Subject: Dual thyristor power module for our controllers

Hello,

We build controllers for heaters, soft starters and DC drives on 400 V, 50 Hz mains. We need a module with two thyristors in series, brought out to three screw terminals, and expect to buy 20,000 a year. It is a middle-priced product: cost counts, but a failure in the field costs us more.

Each thyristor must carry 140 A average. A fault can reach 2.8 kA peak for one 10 ms half-wave before our fuse clears it. Heater loads switch several times an hour for ten years, so heating and cooling must not wear the module out. At full load our heat sink reaches 60 °C under the module, and the thyristors must stay below 125 °C.

The sink is earthed and shared by several modules. It is machined for the usual 34 mm type: outline 92 x 34 mm, within 0.75 mm, and two M5 bolts 80 mm apart, tightened to 5 N m. Please keep the mass below 350 g.

Our busbars are up to 3 mm thick, drilled for M6 at 23 mm pitch, and lie 31 mm above the sink, within 1 mm. Supply the screws; our wrenches are set to 5 N m. Four trigger leads arrive at one end, two on each side of the bolt. They have insulated receptacles for 2.8 x 0.8 mm flat tabs, 5 mm apart in each pair. Fitters push them on with up to 40 N.

Live parts must withstand 2,500 V AC to the sink for one minute. Outside, we need at least 5.5 mm of air between power terminals, and from any power terminal to the trigger tabs. Plastics of the case must be flame class V-0. The cabinets are closed but see dust and some condensation.

Regards,
Purchasing and engineering

The designer's answer:

**What the currents and the sink demand**

Mains of 400 V peak at 566 V, so chips that block 1,000 V leave a factor of 1.8. Handbooks advise 2 to 2.5 against surges, so the chip must block at least 1,200 V, or the buyer must confirm surge limiting. A half-wave of 140 A average is 220 A rms (times π/2). The shared terminal can carry both half-waves, 310 A rms.

I choose a bought 22 mm chip with a centre gate, rated at 160 A with 256 W of loss. At 140 A it loses at most 256 x 140/160 = 224 W. From a 60 °C sink to a 125 °C chip there are 65 K to spend.

**Two chips flat on the base**

One chip on top of the other would save length. But both losses would then leave through one path. At an estimated 0.19 K/W from chip to base, 448 W gives 85 K, which is over the limit before the paste is counted. So the chips lie side by side, 29 mm apart along the module, between the bolt recesses.

Both chips face upward. Turning one over would let a flat strap join them, but its gate contact would then point at the base. That contact takes 5.1 mm above the chip, and disc, strap and block would offer only 4.2 mm below it. Instead, the common strap starts under chip 1 and steps up 4 mm on to chip 2.

**Clamped, not soldered to copper**

Copper grows about 14 µm/m more than silicon for each kelvin. Over 100 K that is 14 µm at the rim of a 20 mm joint, and years of heater cycles would work a solder layer there. I solder each chip between molybdenum discs, which expand nearly as silicon does, and press them dry against the copper straps so that the faces can slide.

The chip needs 10 to 20 MPa. The cathode disc, 17 mm with a 3.9 mm bore, has 215 mm², so 2.7 kN gives 12.6 MPa.

A rigid bar would lose its force as the stack settles. I use a leaf of spring steel 2.5 mm thick with a conical disc spring under it. Laid straight across the case, the leaf could have its screws only about 11.9 mm from the load. Laid at 45 degrees it gets 15.6 mm, and at equal stress the travel rises with the square, from about 0.27 to 0.47 mm. The slant also keeps the screws clear of the straps' risers.

The leaf's stress beside the disc spring's inner edge is 1,350 N x 12.3 mm / 16.8 mm³ = 988 MPa. I expect local peaks near 1,080, against about 1,400 at 48 HRC. The M3 screws are run snug, then turned 1.25 turns: 0.62 mm. Settling of 0.05 mm costs 8 %.

**Heat down, voltage held back**

Below each lower strap lie a copper block of 20 x 1.2 mm, an aluminium nitride disc of 27 x 0.63 mm and the copper base. Alumina is cheaper, but through 314 mm² it adds about 0.07 K/W, or 16 K. The estimate with nitride is 60 + 43 + 11 K for the sink's paste = 114 °C. With alumina it would be 130 °C.

The ceramic reaches 3.5 mm past the block all round. The housing's floor laps over this rim and is glued to it. The block lifts the strap 0.3 mm clear of that floor.

Above the stack, a thermoset pad insulates the earthed springs. Its raised rim lengthens the surface path. Silicone gel, 20 ml, covers stacks and bridges against moisture.

The base is hard copper, 5 mm thick. The clamp bends it at 86 MPa on average across a slanting section 42 mm wide, with an estimated 165 MPa at one edge. At 3 mm the average alone would be 240 MPa, with copper yielding near 250. At 8 mm the module would weigh about 372 g, over the limit.

**Reaching the gate through the clamp**

A silver-plated pin stands on the gate in the bore of disc and strap. A coil spring pressed from 4.4 to 3 mm gives 1.3 N/mm x 1.4 mm = 1.8 N. The current leaves by a lug under the spring. A moulded cup insulates pin and lug from the strap and centres strap and pad.

**Terminals without plastic in the joint**

Threaded inserts in the case would leave the joint resting on plastic that creeps. Instead, each 2 mm copper strap comes up through the cover and is folded over a loose M6 nut. The screw squeezes busbar and strap against the nut. The cover's hexagon pocket only stops the nut turning.

The straps' risers are 13 x 2 mm, so 310 A gives 12 A/mm². The link between the chips is 11 x 2 mm and carries 220 A at 10 A/mm². These short paths lose their heat into the base and busbars.

A closed well under each nut keeps the screw out of the interior. With no busbar fitted, the M6 x 12 screw stops 0.8 mm above the well's floor. With a 3 mm bar it still has 4.2 mm of thread in the nut, its end chamfer included. The strap's hole is oblong, 6.6 x 7.2 mm, to take up scatter in the fold.

**Processes for 20,000 a year**

Housing, cover and tab holders are injection moulded in PBT-GF30 V0, with draft and no undercuts. The holders are moulded round their tabs. Straps come from progressive dies and get their last fold after fitting. Their inner bend radius equals their thickness.

The base is sawn from bar, milled and tapped, with its sink face cut last. Molybdenum discs and copper blocks are blanked and lapped, and the ceramics are fired from cast tape and lapped. Bushes are turned, gate pins headed, gate lugs and thrust discs blanked, gate springs coiled, and gate cups moulded in PPS. Bridges are blanked, arched and drilled soft, then hardened. The pads are compression moulded. Chips, disc springs, nuts, clamp screws and terminal screws with captive washers are bought.

**Building upward**

Both ceramics are glued under the housing's floor, and the housing goes over base and bushes. Blocks, chips, discs, lugs and leads are soldered on the bench.

Then follow the anode strap and chip 2, the common strap, chip 1 and the cathode strap. Windows, ribs and guides in the housing centre them, together with the gate cups. Gate parts, tab holders, pads, springs and bridges come next, and the screws are tightened by quarter turns.

Gel is poured under vacuum and cured. The cover is glued on over the upright straps, the nuts drop in, and the straps are folded and sealed with epoxy. Test, screws and label finish the module.

**Check against the brief**

*Fit.* Outline: met, 92 x 34.1 mm over the label (±0.75 mm allowed). Bolts: met, 6.2 mm holes at 80 mm. Busbars: met, M6 at 23 mm pitch and 31.0 mm high (±1 mm allowed). Tabs: met, 2.8 x 0.8 mm and 5 mm apart; the buyer must still confirm that the insulated receptacles fit the 9.2 x 5.2 mm pits. Mass: met, about 300 g of 350 g.

*Current and heat.* Mains surges: open, like the chip's voltage. 140 A: the chip is rated at 160 A. The 114 °C is an estimate and is to be tested. Fault: the rating is 3.2 kA for 10 ms; to be tested. Ten years of cycling: to be tested.

*Insulation.* 2,500 V to the sink: to be tested. Air between power terminals: met, 8 mm against 5.5 mm. From terminal 3 to the inner tabs: met, 6.6 mm. At full width, its flat end would leave 5.6 mm, and some 0.3 mm of play in the holder and in the strap's guides would bring that down to 5.3 mm. So the end is 1 mm narrower along its edge facing the tabs. With the same play 6.6 - 0.3 = 6.3 mm remains, for slightly less contact under the busbar.

*Handling.* 5 N m on terminals and mounting bolts: to be tested. A 40 N push puts 31 MPa on the plastic under a tab's shoulder. The inner tab lies at the very edge of the area between the holder's three ledges, so glue and the cover must stop the holder tipping; to be tested, and if it tips, the housing needs a fourth ledge.

*Case and price.* V-0: the grade has it, but its listing must be checked for the thinnest walls, 0.8 mm. Dust and condensation: to be tested. Price: not costed.

*Still open.* An error in the common strap's step can cost a stack about 270 N. With settling, that leaves 2.2 kN, or 10.3 MPa, just above the chip's minimum of 10. Scatter in the leaf's thickness isn't counted, so the leaf must be arched higher or the step coined closer. The clamp also bows the base slightly, up to an estimated 0.1 mm at one edge. Whether the 11 K for the paste covers this gap must be worked out; if not, the sink face must be cut hollow.

*Trade-offs I accept.* The potted module cannot be repaired, and its terminals are bare, so the cabinet must guard them.

design.py (build123d, millimetres) builds the pieces and their assembly, and ends with product, the parts list, where each made piece names the folder of its shop programs. Its other words: bodies: what moves as one, the first standing still; joins: how the copies of a body hold; joints: a tree, each at 0 in the pose drawn; stops: copies that meet at the end of a range; order: each copy with the way it comes from, and how far; show: about six seconds of the product at work; stands: false if it is held, hung or bolted down; mounted: what a wall, door or bench holds; comes_out: pulls right out; part_of: the larger machine; yearly: how many are made in a year; spec: the ratings, loads, sizes and flows of such a product; tools: tool points with their payload; harnesses: wires and cables with their ends, holds and runs, cut to length; fills: oil, gas, sand, potting or vacuum in a vessel, not drawn.

FILE: design.py
"""Dual thyristor power module, 160 A and 1000 V, with spring-clamped chips."""
from math import cos, radians, sin, sqrt, tan

from build123d import *


# Case
LENGTH, WIDTH, CORNER_R, EDGE_R = 92, 34, 0.6, 0.4
RECESS_Z, SEAM_Z, END_Z, DECK_Z = 6, 21, 28, 29
MOUNT_X, MOUNT_D, RECESS_W = 40, 6.2, 12.2  # face of a 34 mm module: two M5 bolts at 80
DECK_X, GROOVE_W, RIB_W, RIB_H, SEAM_GAP = 32.5, 4.6, 1.6, 1, 0.2
LABEL_L, LABEL_H, LABEL_R, LABEL_T, LABEL_MARGIN = 57, 18.5, 2, 0.1, 2
DRAFT, CORE_DRAFT, WALL, FLOOR_T, SKIRT_Z, CEILING_Z, ROOT_R = 0.5, 0.75, 1.7, 0.8, 0.4, 26.8, 0.4
PLAY, SEAT_PLAY, LOOSE, TONGUE_T, TONGUE_H, VENT_D, VENT_Y = 0.1, 0.2, 0.3, 0.8, 1.5, 1.5, 8.5
GUIDE_W, GUIDE_L, GUIDE_Z, ANVIL_T, LEAD_IN = 1.2, 2.2, 14.5, 1.8, 0.8
BASE_L, BASE_W, BASE_T, EAR_X, EAR_T = 89, 30, 5, 32.5, 4
BUSH_D, BUSH_H, FLANGE_D, FLANGE_T = 8.2, 2.3, 9.2, 0.8

# Power terminals: M6 at 23, for busbars or cable lugs; a screw may enter 9.5
PITCH, TERMINAL_W, TERMINAL_END, TERMINAL_R = 23, 15, 11.5, 1.2
STRAP_T, RISER_W, RISER_Y, BEND_R, NECK_L = 2, 13, 12.7, 2, 0.5
SCREW_D, SCREW_L, HEX_AF, HEAD_H, CROWN_R, CROSS_L, CROSS_W = 6, 12, 10, 4, 1.3, 5.5, 1
WASHER_D, WASHER_T, LOCK_D, LOCK_T = 14, 1.2, 9.9, 1.6
TERMINAL_HOLE, SHANK_D, SHANK_L, WASHER_BORE, LOCK_SPLIT, CROSS_DEPTH = 6.6, 5.3, 3.2, 5.5, 0.6, 2.6
NUT_H, POCKET_AF, POCKET_WALL, WELL_D, WELL_DEPTH, WELL_WALL = 5.2, 10.2, 1.2, 6.4, 8, 1
TERMINAL_SLOT, TERMINAL_TRIM, K_FACTOR = 7.2, 1, 0.38

# Control tabs: flat tab 2.8 x 0.8 to DIN 46244
TAB_W, TAB_T, TAB_R, TAB_XS, TAB_TIP_Z = 2.8, 0.8, 1, (36.5, 41.5), 29
SHROUD_X, SHROUD_L, SHROUD_W = 39, 10, 6
TAB_L, TAB_HOLE, DETENT_L, BEVEL_L, BEVEL_ANGLE, SHOULDER_W, SHOULDER_H, TAIL_L = 7.5, 1.2, 1.6, 0.8, 10, 4.4, 1, 3
SHROUD_DRAFT, HOLDER_L, HOLDER_W, HOLDER_H, HOLDER_WALL, LEDGE_L, LEDGE_W = 4, 10.8, 6.8, 4, 0.8, 2.4, 2

# Chip stacks, from below
STACK_X, INSULATOR_D, INSULATOR_T, BLOCK_D, BLOCK_T = 14.5, 27, 0.63, 20, 1.2
ANODE_T, CHIP_D, CHIP_T, RING_H, CATHODE_D, CATHODE_T, UPPER_R = 0.6, 22, 0.4, 0.8, 17, 1, 9
PAD_D, PAD_T, RIM_H, BOSS_H, THRUST_D, THRUST_T = 21, 1.2, 1.5, 2.1, 16, 0.8
TONGUE_ANGLE, JOG, LINK_W, CRANK_ANGLE, CENTRING_ANGLES = 30, 7, 11, 50, (15, 110, 225, 266)
SOLDER_ANGLE, SOLDER_R, SOLDER_EAR_W, SOLDER_HOLE = -42, 11.6, 5.2, 1.7

# Gate contact
GATE_BORE, GATE_SLOT, GATE_ANGLES, CUP_BORE, CUP_FLOOR, KEY_R, CHANNEL_W = 3.9, 3.1, (-30, 25), 2.2, 0.7, 6.5, 1.5
PIN_D, PIN_L, PIN_HEAD_T, COIL_D, COIL_WIRE, COIL_FREE = 1, 1.6, 0.3, 2, 0.25, 4.4
LUG_T, LUG_W, LUG_L = 0.2, 1, 4.5

# Clamps: each bridge lies slantwise over its stack, with a screw at each end
BRIDGE_T, BRIDGE_END_W, BRIDGE_R, TAPER_X, TAPER_ANGLE = 2.5, 6.2, 3, 17.3, 30
DISH_D, DISH_BORE, DISH_T, DISH_H, DISH_LAND = 12, 6.4, 1.4, 1.75, 0.2
CLAMP_Y, CLAMP_D, CLAMP_L, CLAMP_HOLE, POST_D, POST_BORE, POST_GAP = 11, 3, 18, 3.4, 5.4, 3.6, 0.8
CLAMP_HEAD_D, CLAMP_HEAD_H, SOCKET_AF, SOCKET_DEPTH = 5.5, 3, 2.5, 1.5

LEAN = (SEAM_Z - SKIRT_Z) * tan(radians(DRAFT))
LABEL_Z = LABEL_MARGIN + LABEL_H / 2
TAB_Y = (WIDTH + RECESS_W) / 4
TONGUE_Z = SEAM_Z + TONGUE_H
FOLD_Y = RISER_Y - BEND_R
FOLD_L = radians(90) * (BEND_R + K_FACTOR * STRAP_T)
BLOCK_Z = BASE_T + INSULATOR_T
FLOOR_Z = BLOCK_Z + PLAY + FLOOR_T
LOWER_Z = BLOCK_Z + BLOCK_T
CHIP_Z = LOWER_Z + STRAP_T + ANODE_T
GATE_Z = CHIP_Z + CHIP_T
UPPER_Z = GATE_Z + CATHODE_T
PAD_Z = UPPER_Z + STRAP_T
LUG_Z = GATE_Z + PIN_L + PIN_HEAD_T
COIL_L = PAD_Z + BOSS_H - LUG_Z - LUG_T
DISH_Z = PAD_Z + PAD_T + THRUST_T
BRIDGE_Z = DISH_Z + DISH_H
POST_Z = BRIDGE_Z - POST_GAP
CLAMP_R = CLAMP_Y * sqrt(2)
TERMINAL_Z = DECK_Z + STRAP_T
HOLDER_Z = TONGUE_Z - HOLDER_H
HOLDER_FLOOR = TAB_TIP_Z - TAB_L - HOLDER_Z
BEVEL_H = BEVEL_L * tan(radians(BEVEL_ANGLE))
CRANK_R = BEND_R + STRAP_T / 2
CRANK_FLAT = (UPPER_Z - LOWER_Z - 2 * CRANK_R * (1 - cos(radians(CRANK_ANGLE)))) / sin(radians(CRANK_ANGLE))
CRANK_X = CRANK_R * sin(radians(CRANK_ANGLE)) + CRANK_FLAT / 2 * cos(radians(CRANK_ANGLE))

TERMINALS = [(x, 0) for x in (-PITCH, 0, PITCH)]
FOLDS = [Location(at, turn) for at, turn in zip(TERMINALS, (180, 0, 180))]  # each strap rises at its own +y
MOUNTS = [(x, 0) for x in (-MOUNT_X, MOUNT_X)]
CLAMPS = [(side * (STACK_X + y), y) for side in (-1, 1) for y in (-CLAMP_Y, CLAMP_Y)]
BRIDGES = [Location((side * STACK_X, 0, BRIDGE_Z), side * 45) for side in (-1, 1)]
SHROUDS = [(SHROUD_X, y) for y in (-TAB_Y, TAB_Y)]
TABS = [(x, y) for y in (-TAB_Y, TAB_Y) for x in TAB_XS]  # gate 1, cathode 1, cathode 2, gate 2
IN_HOLDER = [Location((x - SHROUD_X, 0, 0), (90, 90, 0)) for x in TAB_XS]
STACKS = [Location((side * STACK_X, 0, 0), turn) for side, turn in zip((-1, 1), GATE_ANGLES)]  # each gate passage points along its own +x
UP, DOWN = (Align.CENTER, Align.CENTER, Align.MIN), (Align.CENTER, Align.CENTER, Align.MAX)
ALONG_X, ALONG_Y = (Align.MIN, Align.CENTER), (Align.CENTER, Align.MIN)


def up_from(z):
    return Plane.XY.offset(z)


def down_from(z):
    return Plane((0, 0, z), (1, 0, 0), (0, 0, -1))


def at_corner(sketch, *points):
    return [sketch.vertices().sort_by_distance((x, y, 0))[0] for x, y in points]


def at_height(part, z):
    return part.edges().filter_by(Plane.XY).filter_by_position(Axis.Z, z - 0.01, z + 0.01)


def disc(d, t, bore=0):
    with BuildPart() as part:
        Cylinder(d / 2, t, align=UP)
        if bore:
            Hole(bore / 2)
    return part.part


def plan(inset):
    """The case's outline, drawn in by inset, with a U at each end for a mounting bolt."""
    with BuildSketch() as sketch:
        Rectangle(LENGTH - 2 * inset, WIDTH - 2 * inset)
        with PolarLocations(LENGTH / 2, 2):
            SlotCenterToCenter(LENGTH - 2 * MOUNT_X, RECESS_W + 2 * inset, mode=Mode.SUBTRACT)
        ends = sketch.vertices().group_by(Axis.X)
        fillet(ends[0] + ends[-1], CORNER_R)
    return sketch.sketch


def make_housing():
    with BuildPart() as part:
        with BuildSketch(up_from(SKIRT_Z)):
            add(plan(0))
        extrude(amount=SEAM_Z - SKIRT_Z, taper=DRAFT)
        with BuildSketch(up_from(SKIRT_Z)):
            RectangleRounded(LENGTH, WIDTH, CORNER_R)
        extrude(amount=RECESS_Z - SKIRT_Z, taper=DRAFT)
        # The tongue that the cover is glued on, and the room
        with BuildSketch(up_from(SEAM_Z)):
            add(plan(LEAN + WALL - TONGUE_T))
        extrude(amount=TONGUE_H)
        with BuildSketch(down_from(TONGUE_Z)):
            add(plan(LEAN + WALL))
        extrude(amount=TONGUE_Z - FLOOR_Z, taper=CORE_DRAFT, mode=Mode.SUBTRACT)
        fillet(at_height(part, FLOOR_Z), ROOT_R)
        # Three ledges under each tab holder; the innermost also stops it lengthwise
        with BuildSketch(up_from(FLOOR_Z)):
            for x, side in ((SHROUD_X - HOLDER_L / 2, 1), (TAB_XS[1], 1), (TAB_XS[1], -1)):
                with Locations((x, 0)), GridLocations(0, 2 * TAB_Y + side * HOLDER_W, 1, 2):
                    Rectangle(LEDGE_L, LEDGE_W)
        extrude(amount=SEAM_Z - FLOOR_Z, taper=DRAFT)
        with BuildSketch(up_from(HOLDER_Z)), Locations(*SHROUDS):
            Rectangle(HOLDER_L + SEAT_PLAY, HOLDER_W + SEAT_PLAY)
        extrude(amount=SEAM_Z - HOLDER_Z, mode=Mode.SUBTRACT)
        with BuildSketch(up_from(SEAM_Z)), Locations(*SHROUDS):
            Rectangle(HOLDER_L + 2 * WALL, HOLDER_W + SEAT_PLAY)
        extrude(amount=TONGUE_H, mode=Mode.SUBTRACT)
        # Ribs that centre the chips, and guides at both edges of each riser
        with BuildSketch(up_from(FLOOR_Z)):
            with Locations((STACK_X, 0)), Locations(*[Rot(0, 0, turn) * Pos(CHIP_D / 2 + PLAY, 0) for turn in CENTRING_ANGLES]):
                Rectangle(GUIDE_L, GUIDE_W, align=ALONG_X)
            mirror(about=Plane.YZ)
        extrude(amount=GATE_Z + RING_H / 2 - FLOOR_Z, taper=DRAFT)
        with BuildSketch(up_from(FLOOR_Z)), Locations(FOLDS[0], Pos(-JOG, 0), FOLDS[2]):
            with Locations((0, RISER_Y + STRAP_T)), GridLocations(RISER_W + LOOSE + GUIDE_W, 0, 2, 1):
                Rectangle(GUIDE_W, GUIDE_L)
        extrude(amount=GUIDE_Z - FLOOR_Z, taper=DRAFT)
        # Posts that sleeve the clamp screws; they end short of the bridges, so that the stacks take all the force
        with BuildSketch(up_from(FLOOR_Z)), Locations(*CLAMPS):
            Circle(POST_D / 2)
        extrude(amount=POST_Z - FLOOR_Z, taper=CORE_DRAFT)
        # Seat for the baseplate
        with BuildSketch():
            RectangleRounded(BASE_L + 2 * LOOSE, BASE_W + 2 * SEAT_PLAY, ROOT_R)
        extrude(amount=EAR_T, taper=DRAFT, mode=Mode.SUBTRACT)
        with BuildSketch(up_from(EAR_T)):
            Rectangle(2 * (EAR_X + SEAT_PLAY), BASE_W + LOOSE)
        extrude(amount=BASE_T - EAR_T, mode=Mode.SUBTRACT)
        # The floor laps over each insulator's rim and is glued to it; its window centres the contact block
        with BuildSketch(up_from(BASE_T)):
            with Locations(*STACKS):
                Circle((INSULATOR_D + LOOSE) / 2)
            with Locations(*CLAMPS):
                Circle(POST_BORE / 2 + LOOSE)
        extrude(amount=INSULATOR_T + PLAY, mode=Mode.SUBTRACT)
        with Locations(*STACKS):
            Hole((BLOCK_D + LOOSE) / 2)
        with BuildSketch(up_from(BASE_T)), Locations(*CLAMPS):
            Circle(POST_BORE / 2)
        extrude(amount=POST_Z - BASE_T, taper=CORE_DRAFT, mode=Mode.SUBTRACT)
        with Locations(down_from(EAR_T)), Locations(*MOUNTS):
            CounterBoreHole((BUSH_D + LOOSE) / 2, (FLANGE_D + LOOSE) / 2, FLANGE_T + SEAT_PLAY)
    return part.part


def make_cover():
    pocket_z, well_z, top_z = DECK_Z - NUT_H - PLAY, DECK_Z - WELL_DEPTH, DECK_Z + RIB_H
    anvil_y, lip_y = RISER_Y - PLAY, RISER_Y + STRAP_T + LOOSE
    with BuildPart() as part:
        with BuildSketch(up_from(SEAM_Z + SEAM_GAP)):
            add(plan(LEAN))
        extrude(amount=top_z - SEAM_Z - SEAM_GAP, taper=DRAFT)
        # Three seats; the grooves and ribs between them lengthen the creepage path
        with BuildSketch(Plane.XZ), Locations((0, END_Z)):
            Rectangle(LENGTH, top_z - END_Z, align=ALONG_Y)
            Rectangle(2 * DECK_X, DECK_Z - END_Z, align=ALONG_Y, mode=Mode.SUBTRACT)
            with GridLocations(PITCH, 0, 2, 1):
                Rectangle(GROOVE_W, DECK_Z - END_Z, align=ALONG_Y)
                RectangleRounded(RIB_W, 2 * (top_z - END_Z), CORNER_R, mode=Mode.SUBTRACT)
        extrude(amount=WIDTH / 2, both=True, mode=Mode.SUBTRACT)
        fillet(at_height(part, END_Z).filter_by(lambda edge: abs(edge.center().X) > DECK_X + PLAY), EDGE_R)
        # Rebate for the housing's tongue, and the room
        with BuildSketch(up_from(SEAM_Z)):
            add(plan(LEAN + WALL - TONGUE_T - PLAY))
        extrude(amount=TONGUE_H, mode=Mode.SUBTRACT)
        with BuildSketch(up_from(TONGUE_Z)):
            add(plan(LEAN + WALL))
        extrude(amount=CEILING_Z - TONGUE_Z, taper=DRAFT, mode=Mode.SUBTRACT)
        fillet(at_height(part, CEILING_Z), ROOT_R)
        # Shrouds round the tabs; they narrow to the rims of the tab holders, and hold these down
        with BuildSketch(down_from(CEILING_Z)), Locations(*SHROUDS):
            RectangleRounded(SHROUD_L + 2 * POCKET_WALL, SHROUD_W + 2 * POCKET_WALL, CORNER_R)
        extrude(amount=CEILING_Z - TONGUE_Z, taper=DRAFT)
        with BuildSketch(down_from(END_Z)), Locations(*SHROUDS):
            RectangleRounded(SHROUD_L, SHROUD_W, ROOT_R)
        extrude(amount=END_Z - TONGUE_Z, taper=SHROUD_DRAFT, mode=Mode.SUBTRACT)
        # Nut pockets, each over a closed well for the screw's tip
        with BuildSketch(down_from(CEILING_Z)), Locations(*TERMINALS):
            RegularPolygon(POCKET_AF / 2 + POCKET_WALL, 6, major_radius=False)
        extrude(amount=CEILING_Z - pocket_z + POCKET_WALL, taper=DRAFT)
        with BuildSketch(down_from(pocket_z)), Locations(*TERMINALS):
            Circle(WELL_D / 2 + WELL_WALL)
        extrude(amount=pocket_z - well_z + WELL_WALL, taper=DRAFT)
        with BuildSketch(down_from(DECK_Z)), Locations(*TERMINALS):
            RegularPolygon(POCKET_AF / 2, 6, major_radius=False)
        extrude(amount=DECK_Z - pocket_z, taper=DRAFT, mode=Mode.SUBTRACT)
        with BuildSketch(down_from(pocket_z)), Locations(*TERMINALS):
            Circle(WELL_D / 2)
        extrude(amount=pocket_z - well_z, taper=DRAFT, mode=Mode.SUBTRACT)
        # Slots for the upright straps: the inner wall leads each one in, and is the anvil that it is folded over
        with BuildSketch(up_from(CEILING_Z)), Locations(*FOLDS), Locations((0, anvil_y - ANVIL_T)):
            Rectangle(TERMINAL_W, ANVIL_T, align=ALONG_Y)
        extrude(amount=TONGUE_Z - CEILING_Z, taper=DRAFT)
        for place in FOLDS:
            with BuildSketch(Plane(place * Plane.YZ.location)) as slot:
                Polygon((anvil_y - LEAD_IN, TONGUE_Z), (lip_y, TONGUE_Z), (lip_y, top_z), (0, top_z), (0, DECK_Z), (anvil_y, DECK_Z), (anvil_y, CEILING_Z), align=None)
                fillet(at_corner(slot, (anvil_y, DECK_Z)), BEND_R)
            extrude(amount=TERMINAL_W / 2 + SEAT_PLAY, both=True, mode=Mode.SUBTRACT)
        # The air over the gel breathes through two vents under the folded straps
        with Locations((-PITCH, -VENT_Y), (PITCH, -VENT_Y)):
            Hole(VENT_D / 2)
    return part.part


def make_baseplate():
    """Carries the heat to the sink, and is earthed by it. Four M3 threads take the clamps."""
    with BuildPart() as part:
        Box(BASE_L, BASE_W, EAR_T, align=UP)
        Box(2 * EAR_X, BASE_W, BASE_T, align=UP)
        with Locations(*MOUNTS):
            Hole(MOUNT_D / 2)
        with Locations(*CLAMPS):
            Hole(CLAMP_D / 2)
    return part.part


def make_bush():
    """Passes the mounting bolt's load straight to the baseplate. Its flange is shut in under the housing."""
    with BuildPart() as part:
        Cylinder(BUSH_D / 2, BUSH_H, align=UP)
        chamfer(part.edges().sort_by(Axis.Z)[-1], 2 * PLAY)
        Cylinder(FLANGE_D / 2, FLANGE_T, align=UP)
        Hole(MOUNT_D / 2)
    return part.part


def make_label():
    with BuildPart() as part:
        with BuildSketch():
            RectangleRounded(LABEL_L, LABEL_H, LABEL_R)
        extrude(amount=LABEL_T)
    return part.part


def elbow(width, angle=90):
    """A strap's bend: it leaves the origin toward +y and turns up."""
    with BuildPart() as part:
        with BuildSketch(Plane.XZ):
            Rectangle(width, STRAP_T, align=ALONG_Y)
        revolve(axis=Axis((0, 0, STRAP_T + BEND_R), (1, 0, 0)), revolution_arc=angle)
    return part.part


def lower_foot(way):
    """Lies under a chip, with a tongue out to the riser at +y, which stands that way along x."""
    near, far = PITCH - STACK_X - RISER_W / 2, PITCH - STACK_X + RISER_W / 2
    r, across, along = BLOCK_D / 2, cos(radians(TONGUE_ANGLE)), sin(radians(TONGUE_ANGLE))
    knee, root = (way * far, (far * across - r) / along), (way * near, r)
    with BuildSketch() as sketch:
        Circle(r)
        Polygon((way * r * across, -r * along), knee, (way * far, FOLD_Y), (way * near, FOLD_Y), root, (0, r), align=None)
        fillet(at_corner(sketch, knee), 2 * STRAP_T)
        fillet(at_corner(sketch, root), CORNER_R)
    return sketch.sketch


def upper_foot(tongue, turn):
    """Lies on a cathode disc. The gate lead leaves by its slot, and the cathode lead is soldered in its ear."""
    with BuildSketch() as sketch:
        Circle(UPPER_R)
        add(tongue)
        SlotOverall(SOLDER_R + SOLDER_EAR_W / 2, SOLDER_EAR_W, rotation=turn + SOLDER_ANGLE, align=ALONG_X)
        fillet(sketch.vertices().filter_by(lambda v: abs(Vector(v).length - UPPER_R) < 0.01 and v.Y < UPPER_R - 0.01), STRAP_T / 2)
        Circle(GATE_BORE / 2, mode=Mode.SUBTRACT)
        Rectangle(UPPER_R + 1, GATE_SLOT, rotation=turn, align=ALONG_X, mode=Mode.SUBTRACT)
        with PolarLocations(SOLDER_R, 1, turn + SOLDER_ANGLE):
            Circle(SOLDER_HOLE / 2, mode=Mode.SUBTRACT)
    return sketch.sketch


def cathode_foot():
    """On the first chip. Its tongue, out to the riser at +y, keeps clear of the common strap's crank."""
    near, far = STACK_X - JOG - RISER_W / 2, STACK_X - JOG + RISER_W / 2
    corners = [(STACK_X - CRANK_X, (LINK_W + STRAP_T) / 2), (far, UPPER_R), (near, UPPER_R)]
    with BuildSketch() as tongue:
        Polygon((UPPER_R - NECK_L, -NECK_L), *corners[:2], (far, FOLD_Y), (near, FOLD_Y), corners[2], (0, UPPER_R), align=None)
        fillet(at_corner(tongue, *corners), STRAP_T / 2 - PLAY)
    return upper_foot(tongue.sketch, GATE_ANGLES[0])


def link_foot():
    """On the second chip, with the link that leads, toward -x, to the crank."""
    with BuildSketch() as link:
        Rectangle(STACK_X - CRANK_X, LINK_W, rotation=180, align=ALONG_X)
    return upper_foot(link.sketch, GATE_ANGLES[1])


def common_foot():
    """The lower foot with the link that leads, toward -x, to the crank."""
    with BuildSketch() as sketch:
        add(lower_foot(1))
        Rectangle(STACK_X - CRANK_X, LINK_W, rotation=180, align=ALONG_X)
        root = sqrt(BLOCK_D**2 - LINK_W**2) / 2
        fillet(at_corner(sketch, (-root, -LINK_W / 2), (-root, LINK_W / 2)), STRAP_T)
    return sketch.sketch


def terminal_pad(trim=0):
    """A strap's end about its screw, with a neck toward the fold at +y. Its oblong hole takes up the scatter of the fold. Trim comes off the edge at -x, or at +x if negative."""
    with BuildSketch() as sketch:
        with Locations((trim / 2, -TERMINAL_END)):
            Rectangle(TERMINAL_W - abs(trim), TERMINAL_END + FOLD_Y - NECK_L, align=ALONG_Y)
            fillet(sketch.vertices().group_by(Axis.Y)[0], TERMINAL_R)
        Rectangle(RISER_W, FOLD_Y, align=ALONG_Y)
        SlotOverall(TERMINAL_SLOT, TERMINAL_HOLE, rotation=90, mode=Mode.SUBTRACT)
    return sketch.sketch


def riser_outline(foot_z, shift):
    """The upright between a strap's two bends; its top stands shift further along x."""
    high, half = DECK_Z - foot_z - STRAP_T - 2 * BEND_R, RISER_W / 2
    with BuildSketch() as sketch:
        if shift:
            corners = [(half, NECK_L), (shift + half, high / 2), (shift - half, high - NECK_L), (-half, high / 2)]
            Polygon((-half, 0), (half, 0), *corners[:2], (shift + half, high), (shift - half, high), *corners[2:], align=None)
            fillet(at_corner(sketch, *corners), CORNER_R)
        else:
            Rectangle(RISER_W, high, align=ALONG_Y)
    return sketch.sketch


def riser(foot_z, shift, folded, trim=0):
    """Bend, upright and terminal of a strap, at +y. It is stamped straight, and folded over the cover after fitting."""
    fold_z = DECK_Z - BEND_R - foot_z
    upright = Plane.XZ.offset(-RISER_Y - STRAP_T)
    with BuildPart() as part:
        with Locations((0, FOLD_Y, 0)):
            add(elbow(RISER_W))
        with BuildSketch(upright), Locations((0, STRAP_T + BEND_R)):
            add(riser_outline(foot_z, shift))
        extrude(amount=STRAP_T)
        if folded:
            with Locations(Location((shift, RISER_Y + STRAP_T, fold_z), (90, 0, 0))):
                add(elbow(RISER_W))
            with BuildSketch(up_from(DECK_Z - foot_z)), Locations((shift, 0)):
                add(terminal_pad(trim))
        else:
            with BuildSketch(upright), Locations((shift, fold_z)):
                Rectangle(RISER_W, FOLD_L, align=ALONG_Y)
                with Locations(Location((0, FOLD_L + FOLD_Y), 180)):
                    add(terminal_pad(-trim))  # the half turn swaps its edges
        extrude(amount=STRAP_T)
    return part.part


def make_anode_strap(folded=True):
    """Terminal 3: under the second chip. Its flat end is trimmed on the side of the control tabs, for more air."""
    with BuildPart() as part:
        with BuildSketch():
            add(lower_foot(-1))
        extrude(amount=STRAP_T)
        with Locations((STACK_X - PITCH, 0, 0)):
            add(riser(LOWER_Z, 0, folded, TERMINAL_TRIM))
    return part.part


def make_common_strap(folded=True):
    """Terminal 1: under the first chip, then cranked up on to the second. The crank is coined to height, and soft enough to bed."""
    rise = UPPER_Z - LOWER_Z
    with BuildPart() as part:
        with BuildSketch():
            add(common_foot())
        extrude(amount=STRAP_T)
        with Locations((PITCH - STACK_X, 0, 0)):
            add(riser(LOWER_Z, 0, folded))
        with Locations(Location((CRANK_X - STACK_X, 0, 0), 90), Pos(-CRANK_X - STACK_X, 0, rise + STRAP_T) * Rot(0, 180, 90)):
            add(elbow(LINK_W, CRANK_ANGLE))
        with Locations(Location((-STACK_X, 0, (rise + STRAP_T) / 2), (0, CRANK_ANGLE, 0))):
            Box(CRANK_FLAT, LINK_W, STRAP_T)
        with BuildSketch(up_from(rise)), Locations(Location((-2 * STACK_X, 0), 180)):
            add(link_foot())
        extrude(amount=STRAP_T)
    return part.part


def make_cathode_strap(folded=True):
    """Terminal 2: on top of the first chip."""
    with BuildPart() as part:
        with BuildSketch():
            add(cathode_foot())
        extrude(amount=STRAP_T)
        with Locations((STACK_X - JOG, 0, 0)):
            add(riser(UPPER_Z, JOG, folded))
    return part.part


def make_insulator():
    """Bedded in heat paste on both faces."""
    return disc(INSULATOR_D, INSULATOR_T)


def make_anode_disc():
    return disc(BLOCK_D, ANODE_T)


def make_cathode_disc():
    return disc(CATHODE_D, CATHODE_T, GATE_BORE)


def make_chip():
    """Anode down, gate in the middle of the top. The ring that seals its edge centres the cathode disc."""
    with BuildPart() as part:
        Cylinder(CHIP_D / 2, CHIP_T + RING_H, align=UP)
        with Locations((0, 0, CHIP_T)):
            Cylinder(CATHODE_D / 2 + PLAY, RING_H, align=UP, mode=Mode.SUBTRACT)
    return part.part


def make_contact_block():
    """Soldered under a strap's foot. It lifts the strap over the housing's floor, so that nothing live nears the insulator's rim."""
    return disc(BLOCK_D, BLOCK_T)


def make_gate_cup():
    """Guides pin, lug and spring, and centres strap and pad on the chip. Its key lies on the cathode disc and shields the lug's tail."""
    high = STRAP_T + BOSS_H - SEAT_PLAY
    with BuildPart() as part:
        with Locations((0, 0, PLAY - CATHODE_T)):
            Cylinder(GATE_BORE / 2 - PLAY, high + CATHODE_T - PLAY, align=UP)
        with BuildSketch():
            Rectangle(KEY_R, GATE_SLOT - SEAT_PLAY, align=ALONG_X)
        extrude(amount=STRAP_T - SEAT_PLAY)
        with BuildSketch(up_from(CUP_FLOOR)):
            Rectangle(KEY_R, CHANNEL_W, align=ALONG_X)
        extrude(amount=high, mode=Mode.SUBTRACT)
        with Locations((0, 0, high)):
            CounterBoreHole((PIN_D + LOOSE) / 2, CUP_BORE / 2, high - LOOSE)
    return part.part


def make_gate_pin():
    with BuildPart() as part:
        Cylinder(PIN_D / 2, PIN_L, align=UP)
        with Locations((0, 0, PIN_L)):
            Cylinder(COIL_D / 2, PIN_HEAD_T, align=UP)
    return part.part


def make_gate_spring():
    """Stands on the lug and presses the pin on the gate with 1.8 N. It carries no current."""
    return disc(COIL_D, COIL_L, COIL_D - 2 * COIL_WIRE)


def make_gate_lug():
    with BuildPart() as part:
        with BuildSketch():
            Circle(COIL_D / 2)
            SlotOverall(LUG_L, LUG_W, align=ALONG_X)
        extrude(amount=LUG_T)
    return part.part


def make_pressure_pad():
    """Carries force but no current. Its hollow boss caps the gate cup and centres thrust disc and disc spring; its rim lengthens the creepage path."""
    with BuildPart() as part:
        add(disc(PAD_D, PAD_T + RIM_H, PAD_D - 2 * PAD_T))
        Cylinder(PAD_D / 2, PAD_T, align=UP)
        Cylinder(DISH_BORE / 2 - PLAY, PAD_T + BOSS_H, align=UP)
        Cylinder((GATE_BORE - PLAY) / 2, BOSS_H, align=UP, mode=Mode.SUBTRACT)
    return part.part


def make_thrust_disc():
    return disc(THRUST_D, THRUST_T, DISH_BORE)


def make_disc_spring():
    """Drawn pressed by 0.1. The bridge bears on its inner edge, and its rim spreads the force in a ring over the chip."""
    inner, outer = DISH_BORE / 2, DISH_D / 2
    with BuildPart() as part:
        with BuildSketch(Plane.XZ):
            Polygon((inner, DISH_H - DISH_T), (outer - DISH_LAND, 0), (outer, 0), (outer, DISH_T), (inner + DISH_LAND, DISH_H), (inner, DISH_H), align=None)
        revolve(axis=Axis.Z)
    return part.part


def bridge_outline():
    """Widest under the load, so that it is evenly stressed; the holes lie at the ends, where nothing bends."""
    half = TAPER_X * tan(radians(TAPER_ANGLE))
    with BuildSketch() as sketch:
        Polygon((TAPER_X, 0), (0, half), (-TAPER_X, 0), (0, -half), align=None)
        SlotCenterToCenter(2 * CLAMP_R, BRIDGE_END_W)
        fillet(sketch.vertices().filter_by_position(Axis.X, 1 - CLAMP_R, CLAMP_R - 1), BRIDGE_R)
    return sketch.sketch


def make_spring_bridge():
    """Drawn as tightened, flat: free, its ends stand 0.47 higher, which gives 2.7 kN on the stack."""
    with BuildPart() as part:
        with BuildSketch():
            add(bridge_outline())
        extrude(amount=BRIDGE_T)
        with GridLocations(2 * CLAMP_R, 0, 2, 1):
            Hole(CLAMP_HOLE / 2)
    return part.part


def make_tab_holder():
    """Moulded round its two tabs. Its rim meets the shroud's lower end."""
    with BuildPart() as part:
        with BuildSketch(down_from(HOLDER_H)):
            RectangleRounded(HOLDER_L, HOLDER_W, CORNER_R)
        extrude(amount=HOLDER_H, taper=DRAFT)
        with BuildSketch(down_from(HOLDER_H)):
            RectangleRounded(HOLDER_L - 2 * HOLDER_WALL, HOLDER_W - 2 * HOLDER_WALL, ROOT_R)
        extrude(amount=HOLDER_H - HOLDER_FLOOR, mode=Mode.SUBTRACT)
        with Locations(*IN_HOLDER):
            add(make_control_tab(), mode=Mode.SUBTRACT)
    return part.part


def make_control_tab(bevelled=True):
    """Blade toward +y, with a lead-in on both faces; the shoulder anchors it in the holder, and the tail takes the lead."""
    tip = HOLDER_FLOOR + TAB_L
    with BuildPart() as part:
        with BuildSketch() as sketch:
            with Locations((0, -TAIL_L)):
                Rectangle(TAB_W, TAIL_L + tip, align=ALONG_Y)
            fillet(sketch.vertices(), TAB_R)
            with Locations((0, HOLDER_FLOOR / 2)):
                Rectangle(SHOULDER_W, SHOULDER_H)
            with Locations((0, tip - DETENT_L), (0, TAB_W / 2 - TAIL_L)):
                Circle(TAB_HOLE / 2, mode=Mode.SUBTRACT)
        extrude(amount=TAB_T / 2, both=True)
        if bevelled:
            with BuildSketch(Plane.YZ):
                Polygon((tip - BEVEL_L, TAB_T / 2), (tip, TAB_T / 2 - BEVEL_H), (tip, TAB_T / 2), align=None)
                mirror(about=Plane.XZ)
            extrude(amount=TAB_W, both=True, mode=Mode.SUBTRACT)
    return part.part


def hexagon(high, crown_r):
    """An M6 hexagon, rounded off at the top."""
    with BuildPart() as part:
        Cylinder(HEX_AF / sqrt(3) - PLAY, high, align=UP)
        fillet(at_height(part, high), crown_r)
        with BuildSketch():
            RegularPolygon(HEX_AF / 2, 6, major_radius=False)
        extrude(amount=high, mode=Mode.INTERSECT)
    return part.part


def make_nut():
    with BuildPart() as part:
        add(hexagon(NUT_H, CORNER_R))
        Hole(SCREW_D / 2)
    return part.part


def make_terminal_screw():
    """Its thread is rolled after the washers are on, and keeps them on the shank."""
    with BuildPart() as part:
        with Locations((0, 0, -SHANK_L)):
            Cylinder(SCREW_D / 2, SCREW_L - SHANK_L, align=DOWN)
        chamfer(part.edges().sort_by(Axis.Z)[0], SCREW_D / 10)
        Cylinder(SHANK_D / 2, SHANK_L, align=DOWN)
        add(hexagon(HEAD_H, CROWN_R))
        for plane in (Plane.XZ, Plane.YZ):
            with BuildSketch(plane), Locations((0, HEAD_H)):
                Trapezoid(CROSS_L, CROSS_DEPTH, 50, rotation=180, align=ALONG_Y)
            extrude(amount=CROSS_W / 2, both=True, mode=Mode.SUBTRACT)
        with Locations((0, 0, HEAD_H)):
            Cone(CROSS_W / 2, CROSS_L / 4, CROSS_DEPTH, align=DOWN, mode=Mode.SUBTRACT)
    return part.part


def make_spring_washer():
    """Drawn pressed flat."""
    with BuildPart() as part:
        add(disc(LOCK_D, LOCK_T, WASHER_BORE))
        with BuildSketch():
            Rectangle(LOCK_D, LOCK_SPLIT, align=ALONG_X)
        extrude(amount=LOCK_T, mode=Mode.SUBTRACT)
    return part.part


def make_washer():
    with BuildPart() as part:
        add(disc(WASHER_D, WASHER_T, WASHER_BORE))
        fillet(at_height(part, WASHER_T).sort_by(SortBy.RADIUS)[-1], EDGE_R)
    return part.part


def make_clamp_screw():
    with BuildPart() as part:
        Cylinder(CLAMP_D / 2, CLAMP_L, align=DOWN)
        Cylinder(CLAMP_HEAD_D / 2, CLAMP_HEAD_H, align=UP)
        chamfer([part.edges().sort_by(Axis.Z)[n] for n in (0, -1)], CLAMP_D / 10)
        with BuildSketch(up_from(CLAMP_HEAD_H)):
            RegularPolygon(SOCKET_AF / 2, 6, major_radius=False)
        extrude(amount=-SOCKET_DEPTH, mode=Mode.SUBTRACT)
    return part.part


def stacked(piece, z):
    return [place * Pos(0, 0, z) * piece for place in STACKS]


def spread(piece, points, z, turn=0):
    return [Location((x, y, z), turn) * piece for x, y in points]


if __name__ == "__main__":
    label_y = -WIDTH / 2 + (LABEL_Z - SKIRT_Z) * tan(radians(DRAFT))
    tab, bridge = make_control_tab(), make_spring_bridge()
    assembly = Compound(children=[
        Location() * make_baseplate(),  # Baseplate-1
        Location() * make_housing(),  # Housing-1
        Location() * make_cover(),  # Cover-1
        Location((0, label_y, LABEL_Z), (90 - DRAFT, 0, 0)) * make_label(),  # Label-1
        *spread(make_bush(), MOUNTS, EAR_T),  # Bush
        Location((-STACK_X, 0, LOWER_Z), 180) * make_common_strap(),  # Common strap-1
        Location((-STACK_X, 0, UPPER_Z)) * make_cathode_strap(),  # Cathode strap-1
        Location((STACK_X, 0, LOWER_Z), 180) * make_anode_strap(),  # Anode strap-1
        *stacked(make_insulator(), BASE_T),  # Insulator
        *stacked(make_contact_block(), BLOCK_Z),  # Contact block
        *stacked(make_anode_disc(), LOWER_Z + STRAP_T),  # Anode disc
        *stacked(make_chip(), CHIP_Z),  # Thyristor chip
        *stacked(make_cathode_disc(), GATE_Z),  # Cathode disc
        *stacked(make_gate_cup(), UPPER_Z),  # Gate cup
        *stacked(make_gate_pin(), GATE_Z),  # Gate pin
        *stacked(make_gate_lug(), LUG_Z),  # Gate lug
        *stacked(make_gate_spring(), LUG_Z + LUG_T),  # Gate spring
        *stacked(make_pressure_pad(), PAD_Z),  # Pressure pad
        *stacked(make_thrust_disc(), PAD_Z + PAD_T),  # Thrust disc
        *stacked(make_disc_spring(), DISH_Z),  # Disc spring
        *[place * bridge for place in BRIDGES],  # Spring bridge
        *spread(make_clamp_screw(), CLAMPS, BRIDGE_Z + BRIDGE_T),  # Clamp screw
        *spread(make_tab_holder(), SHROUDS, HOLDER_Z),  # Tab holder
        *[Pos(x, y, HOLDER_Z) * place * tab for x, y in SHROUDS for place in IN_HOLDER],  # Control tab
        *spread(make_nut(), TERMINALS, DECK_Z - NUT_H),  # Nut
        *spread(make_washer(), TERMINALS, TERMINAL_Z),  # Washer
        *spread(make_spring_washer(), TERMINALS, TERMINAL_Z + WASHER_T, 90),  # Spring washer
        *spread(make_terminal_screw(), TERMINALS, TERMINAL_Z + WASHER_T + LOCK_T),  # Terminal screw
    ])


def made(folder, material, finish, **more):
    return {"folder": folder, "material": material, "finish": finish, **more}


def put(*names):
    return {"put": list(names), "from": [0, 0, 1], "travel": 45}


def copies(name, count=2):
    return [f"{name}-{n + 1}" for n in range(count)]


def lead(net, colour, source, start, tab, run, **holds):
    """A control lead, soldered to its source and under a tab's tail. Dabs of glue hold it on the housing until the gel has set."""
    x, y = TABS[tab - 1]
    return {"name": f"Lead {net}", "after": "@tabs 2", "runs": [["chip", *run, "tab"]],
            "ends": {"chip": {"on": source, "by": "solder", "at": list(start.position), "out": list(start.x_axis.direction), "after": source},
                     "tab": {"on": f"Control tab-{tab}", "by": "solder", "at": [x, y, HOLDER_Z - TAIL_L], "out": [0, 0, -1]}},
            "holds": {name: {"by": "glue", "on": "Housing-1", "at": at, "along": [1, 0, 0]} for name, at in holds.items()},
            "wires": [[net, "chip.1", "tab.1", f"AWG24 {colour} PTFE 1000 V", 0.2]]}


GATE_END = Pos(LUG_L, 0, LUG_Z + LOOSE + PLAY)
CATHODE_END = Rot(0, 0, SOLDER_ANGLE) * Location((SOLDER_R, 0, PAD_Z + 2 * LOOSE), 45)
BLACK = "#1b1c1f plastic"
SEMS = "hexagon screw M6x12 with cross recess and captive spring and plain washers"
product = {
    "name": "Dual thyristor power module",
    "yearly": 20000,
    "pieces": {
        "Baseplate": made("baseplate", "copper ETP", "nickel"),
        "Housing": made("housing", "PBT-GF30 V0", BLACK),
        "Cover": made("cover", "PBT-GF30 V0", BLACK),
        "Label": made("label", "polyester film", "#e4dec8 plastic"),
        "Bush": made("bush", "free-cutting steel 11SMnPb30", "blackened steel"),  # the black is passivated zinc
        "Common strap": made("common_strap", "copper ETP", "nickel", set=True),
        "Cathode strap": made("cathode_strap", "copper ETP", "nickel", set=True),
        "Anode strap": made("anode_strap", "copper ETP", "nickel", set=True),
        "Insulator": made("insulator", "ceramic AlN", "ceramic AlN"),
        "Anode disc": made("anode_disc", "molybdenum", "nickel"),
        "Cathode disc": made("cathode_disc", "molybdenum", "nickel"),
        "Contact block": made("contact_block", "copper ETP", "nickel"),
        "Gate cup": made("gate_cup", "PPS-GF40", "#c9b48a plastic"),
        "Gate pin": made("gate_pin", "brass C260", "silver"),
        "Gate spring": made("gate_spring", "stainless steel 304", "stainless steel"),
        "Gate lug": made("gate_lug", "brass C260", "silver"),
        "Pressure pad": made("pressure_pad", "epoxy moulding compound", "#5a3a26 plastic"),
        "Thrust disc": made("thrust_disc", "spring steel", "blackened steel"),
        "Spring bridge": made("spring_bridge", "spring steel", "blackened steel"),  # bought annealed, not as hard strip
        "Tab holder": made("tab_holder", "PBT-GF30 V0", BLACK),
        "Control tab": made("control_tab", "brass C260", "tin"),
        # Material is the wafer's, finish the edge ring's
        "Thyristor chip": {"bought": "thyristor chip 22 mm 1000 V 160 A 256 W, centre gate, silicone edge ring", "material": "crystal silicon", "finish": "#9a3b32 plastic", "grams": 0.5},
        "Disc spring": {"bought": "conical spring washer 6.4 x 12 x 1.4, 1.85 high", "material": "spring steel", "finish": "blackened steel", "grams": 0.9},
        "Clamp screw": {"bought": "ISO4762 M3x18"},
        "Nut": {"bought": "ISO4032 M6"},
        "Washer": {"bought": SEMS, "material": "mild steel S235", "finish": "nickel", "grams": 1.2},
        "Spring washer": {"bought": SEMS, "material": "spring steel", "finish": "nickel", "grams": 0.6},
        "Terminal screw": {"bought": SEMS, "material": "bolt steel 23MnB4", "finish": "nickel", "grams": 5,
                           "threads": [{"male": True, "d": SCREW_D, "pitch": 1, "from": [0, 0, -SHANK_L], "to": [0, 0, -SCREW_L]}]},
    },
    # The washers rise with their screw, but need not turn with it
    "bodies": {"case": [], **{f"screw {n}": [f"{name}-{n}" for name in ("Terminal screw", "Spring washer", "Washer")] for n in (1, 2, 3)}},
    "joints": [{"name": f"terminal {n}", "type": "screw", "on": "case", "moves": f"screw {n}", "at": [x, y, TERMINAL_Z], "axis": [0, 0, 1],
                "pitch": 1, "range": [0, 8 * 360], "comes_out": True} for n, (x, y) in enumerate(TERMINALS, 1)],
    "stops": [{"joint": f"terminal {n}", "at": 0, "between": [f"Washer-{n}", f"{strap} strap-1"]} for n, strap in enumerate(("Common", "Cathode", "Anode"), 1)],
    "show": [{"move": {f"terminal {n}": angle}, "seconds": 1} for angle in (4.5 * 360, 0) for n in (1, 2, 3)],
    # Gel covers stacks and bridges, up to the wells; the air above it gives it room to swell
    "fills": [{"in": "Housing-1", "of": "gel", "litres": 0.02}],
    "part_of": "thyristor rectifier, on its earthed heat sink",
    "stands": False,
    "mounted": ["Baseplate-1"],
    # Volts are what a chip blocks, on mains of 400; ka is a surge of 10 ms, which the rectifier's fuse clears
    "spec": {"size": [LENGTH, WIDTH, None], "volts": 1000, "amps": 160, "hz": 50, "ka": 3.2, "watts_lost": 512, "cooling": "baseplate on a heat sink", "grams": 300,
             "mates": [["Baseplate-1", "module 34"], *[[nut, "M6"] for nut in copies("Nut", 3)], *[[tab, "flat tab 2.8 x 0.8"] for tab in copies("Control tab", 4)]],
             "loads": [{"joint": "terminal 2", "newton_metres": 5}, {"on": "Control tab-1", "newtons": 50, "way": [0, 0, -1]}],
             "swap": {"pull": [0, 0, 1], "grip": "Housing-1", "live": False, "tools": True}},
    # All leads are soldered on the bench, before their lugs, straps and tabs go in
    "harnesses": [
        lead("G1", "yellow", "Gate lug-1", STACKS[0] * GATE_END, 1, [28, [-7, -4.5, 12], [-3.5, -7.3, 12.5], [3.5, -7.5, 12.5], [7.5, -11, 14], "wall", 32, [18, -11.7, 14], [30, -11, 11]],
             wall=[11, -14.5, 15.5]),
        lead("K1", "red", "Cathode strap-1", STACKS[0] * CATHODE_END, 2, [23, [-4, -14.3, 14], [3, -14.3, 15], "wall", 37, [18, -11.8, 16], [30, -11, 12], [38, -11, 11]], wall=[11, -14.5, 17]),
        lead("K2", "red", "Common strap-1", STACKS[1] * CATHODE_END, 3, [21, [30, 1, 13], [32, 8, 12]]),
        lead("G2", "yellow", "Gate lug-2", STACKS[1] * GATE_END, 4, [29, [26, 5.4, 12], [32, 10, 10], [38, 12, 10]]),
    ],
    "joins": [
        ["Housing-1", "Baseplate-1", "glue"], ["Cover-1", "Housing-1", "glue"], ["Label-1", "Housing-1", "glue"],
        *[[holder, case, "glue"] for holder in copies("Tab holder") for case in ("Housing-1", "Cover-1")],
        *[[insulator, "Housing-1", "glue"] for insulator in copies("Insulator")],
        *[[f"{strap} strap-1", "Cover-1", "glue"] for strap in ("Common", "Cathode", "Anode")],  # a bead of epoxy in each slot, after folding
        *[[screw, "Baseplate-1", "glue"] for screw in copies("Clamp screw", 4)],  # thread locker, which also seals the holes; the threads carry the load
        *[[f"Tab holder-{n // 2 + 1}", f"Control tab-{n + 1}", "overmould"] for n in range(4)],
        *[[f"{disc} disc-{n}", f"Thyristor chip-{n}", "solder"] for disc in ("Anode", "Cathode") for n in (1, 2)],
        ["Contact block-1", "Common strap-1", "solder"], ["Contact block-2", "Anode strap-1", "solder"],
        *[[f"Gate lug-{n}", f"Gate pin-{n}", "solder"] for n in (1, 2)],
    ],
    "order": [
        put("Baseplate-1"), put(*copies("Bush")),
        {"group": "case", "steps": [put(*copies("Insulator")), put("Housing-1")]}, put("@case"),
        {"group": "anode", "steps": [put("Contact block-2"), put("Anode strap-1")]}, put("@anode"),
        {"group": "chip 2", "steps": [put("Anode disc-2"), put("Thyristor chip-2"), put("Cathode disc-2")]}, put("@chip 2"),
        {"group": "common", "steps": [put("Contact block-1"), put("Common strap-1")]}, put("@common"),
        {"group": "chip 1", "steps": [put("Anode disc-1"), put("Thyristor chip-1"), put("Cathode disc-1")]}, put("@chip 1"),
        put("Cathode strap-1"), put(*copies("Gate cup")),
        *[{"group": f"gate {n}", "steps": [put(f"Gate pin-{n}"), put(f"Gate lug-{n}")]} for n in (1, 2)], put("@gate 1"), put("@gate 2"),
        # Each holder is not put on its tabs but moulded round them
        {"group": "tabs 1", "steps": [put("Control tab-1", "Control tab-2"), put("Tab holder-1")]}, put("@tabs 1"),
        {"group": "tabs 2", "steps": [put("Control tab-3", "Control tab-4"), put("Tab holder-2")]}, put("@tabs 2"),
        *[put(*copies(name)) for name in ("Gate spring", "Pressure pad", "Thrust disc", "Disc spring", "Spring bridge")],
        put(*copies("Clamp screw", 4)),  # run down snug, then a turn and a quarter each, by quarters: the bridges lie flat
        put("Cover-1"), put(*copies("Nut", 3)),  # the gel is poured under vacuum before the cover, and the straps are folded flat after the nuts
        *[put(f"Terminal screw-{n}", f"Spring washer-{n}", f"Washer-{n}") for n in (1, 2, 3)],
        {"put": ["Label-1"], "from": [0, -1, 0], "travel": 10},
    ],
}
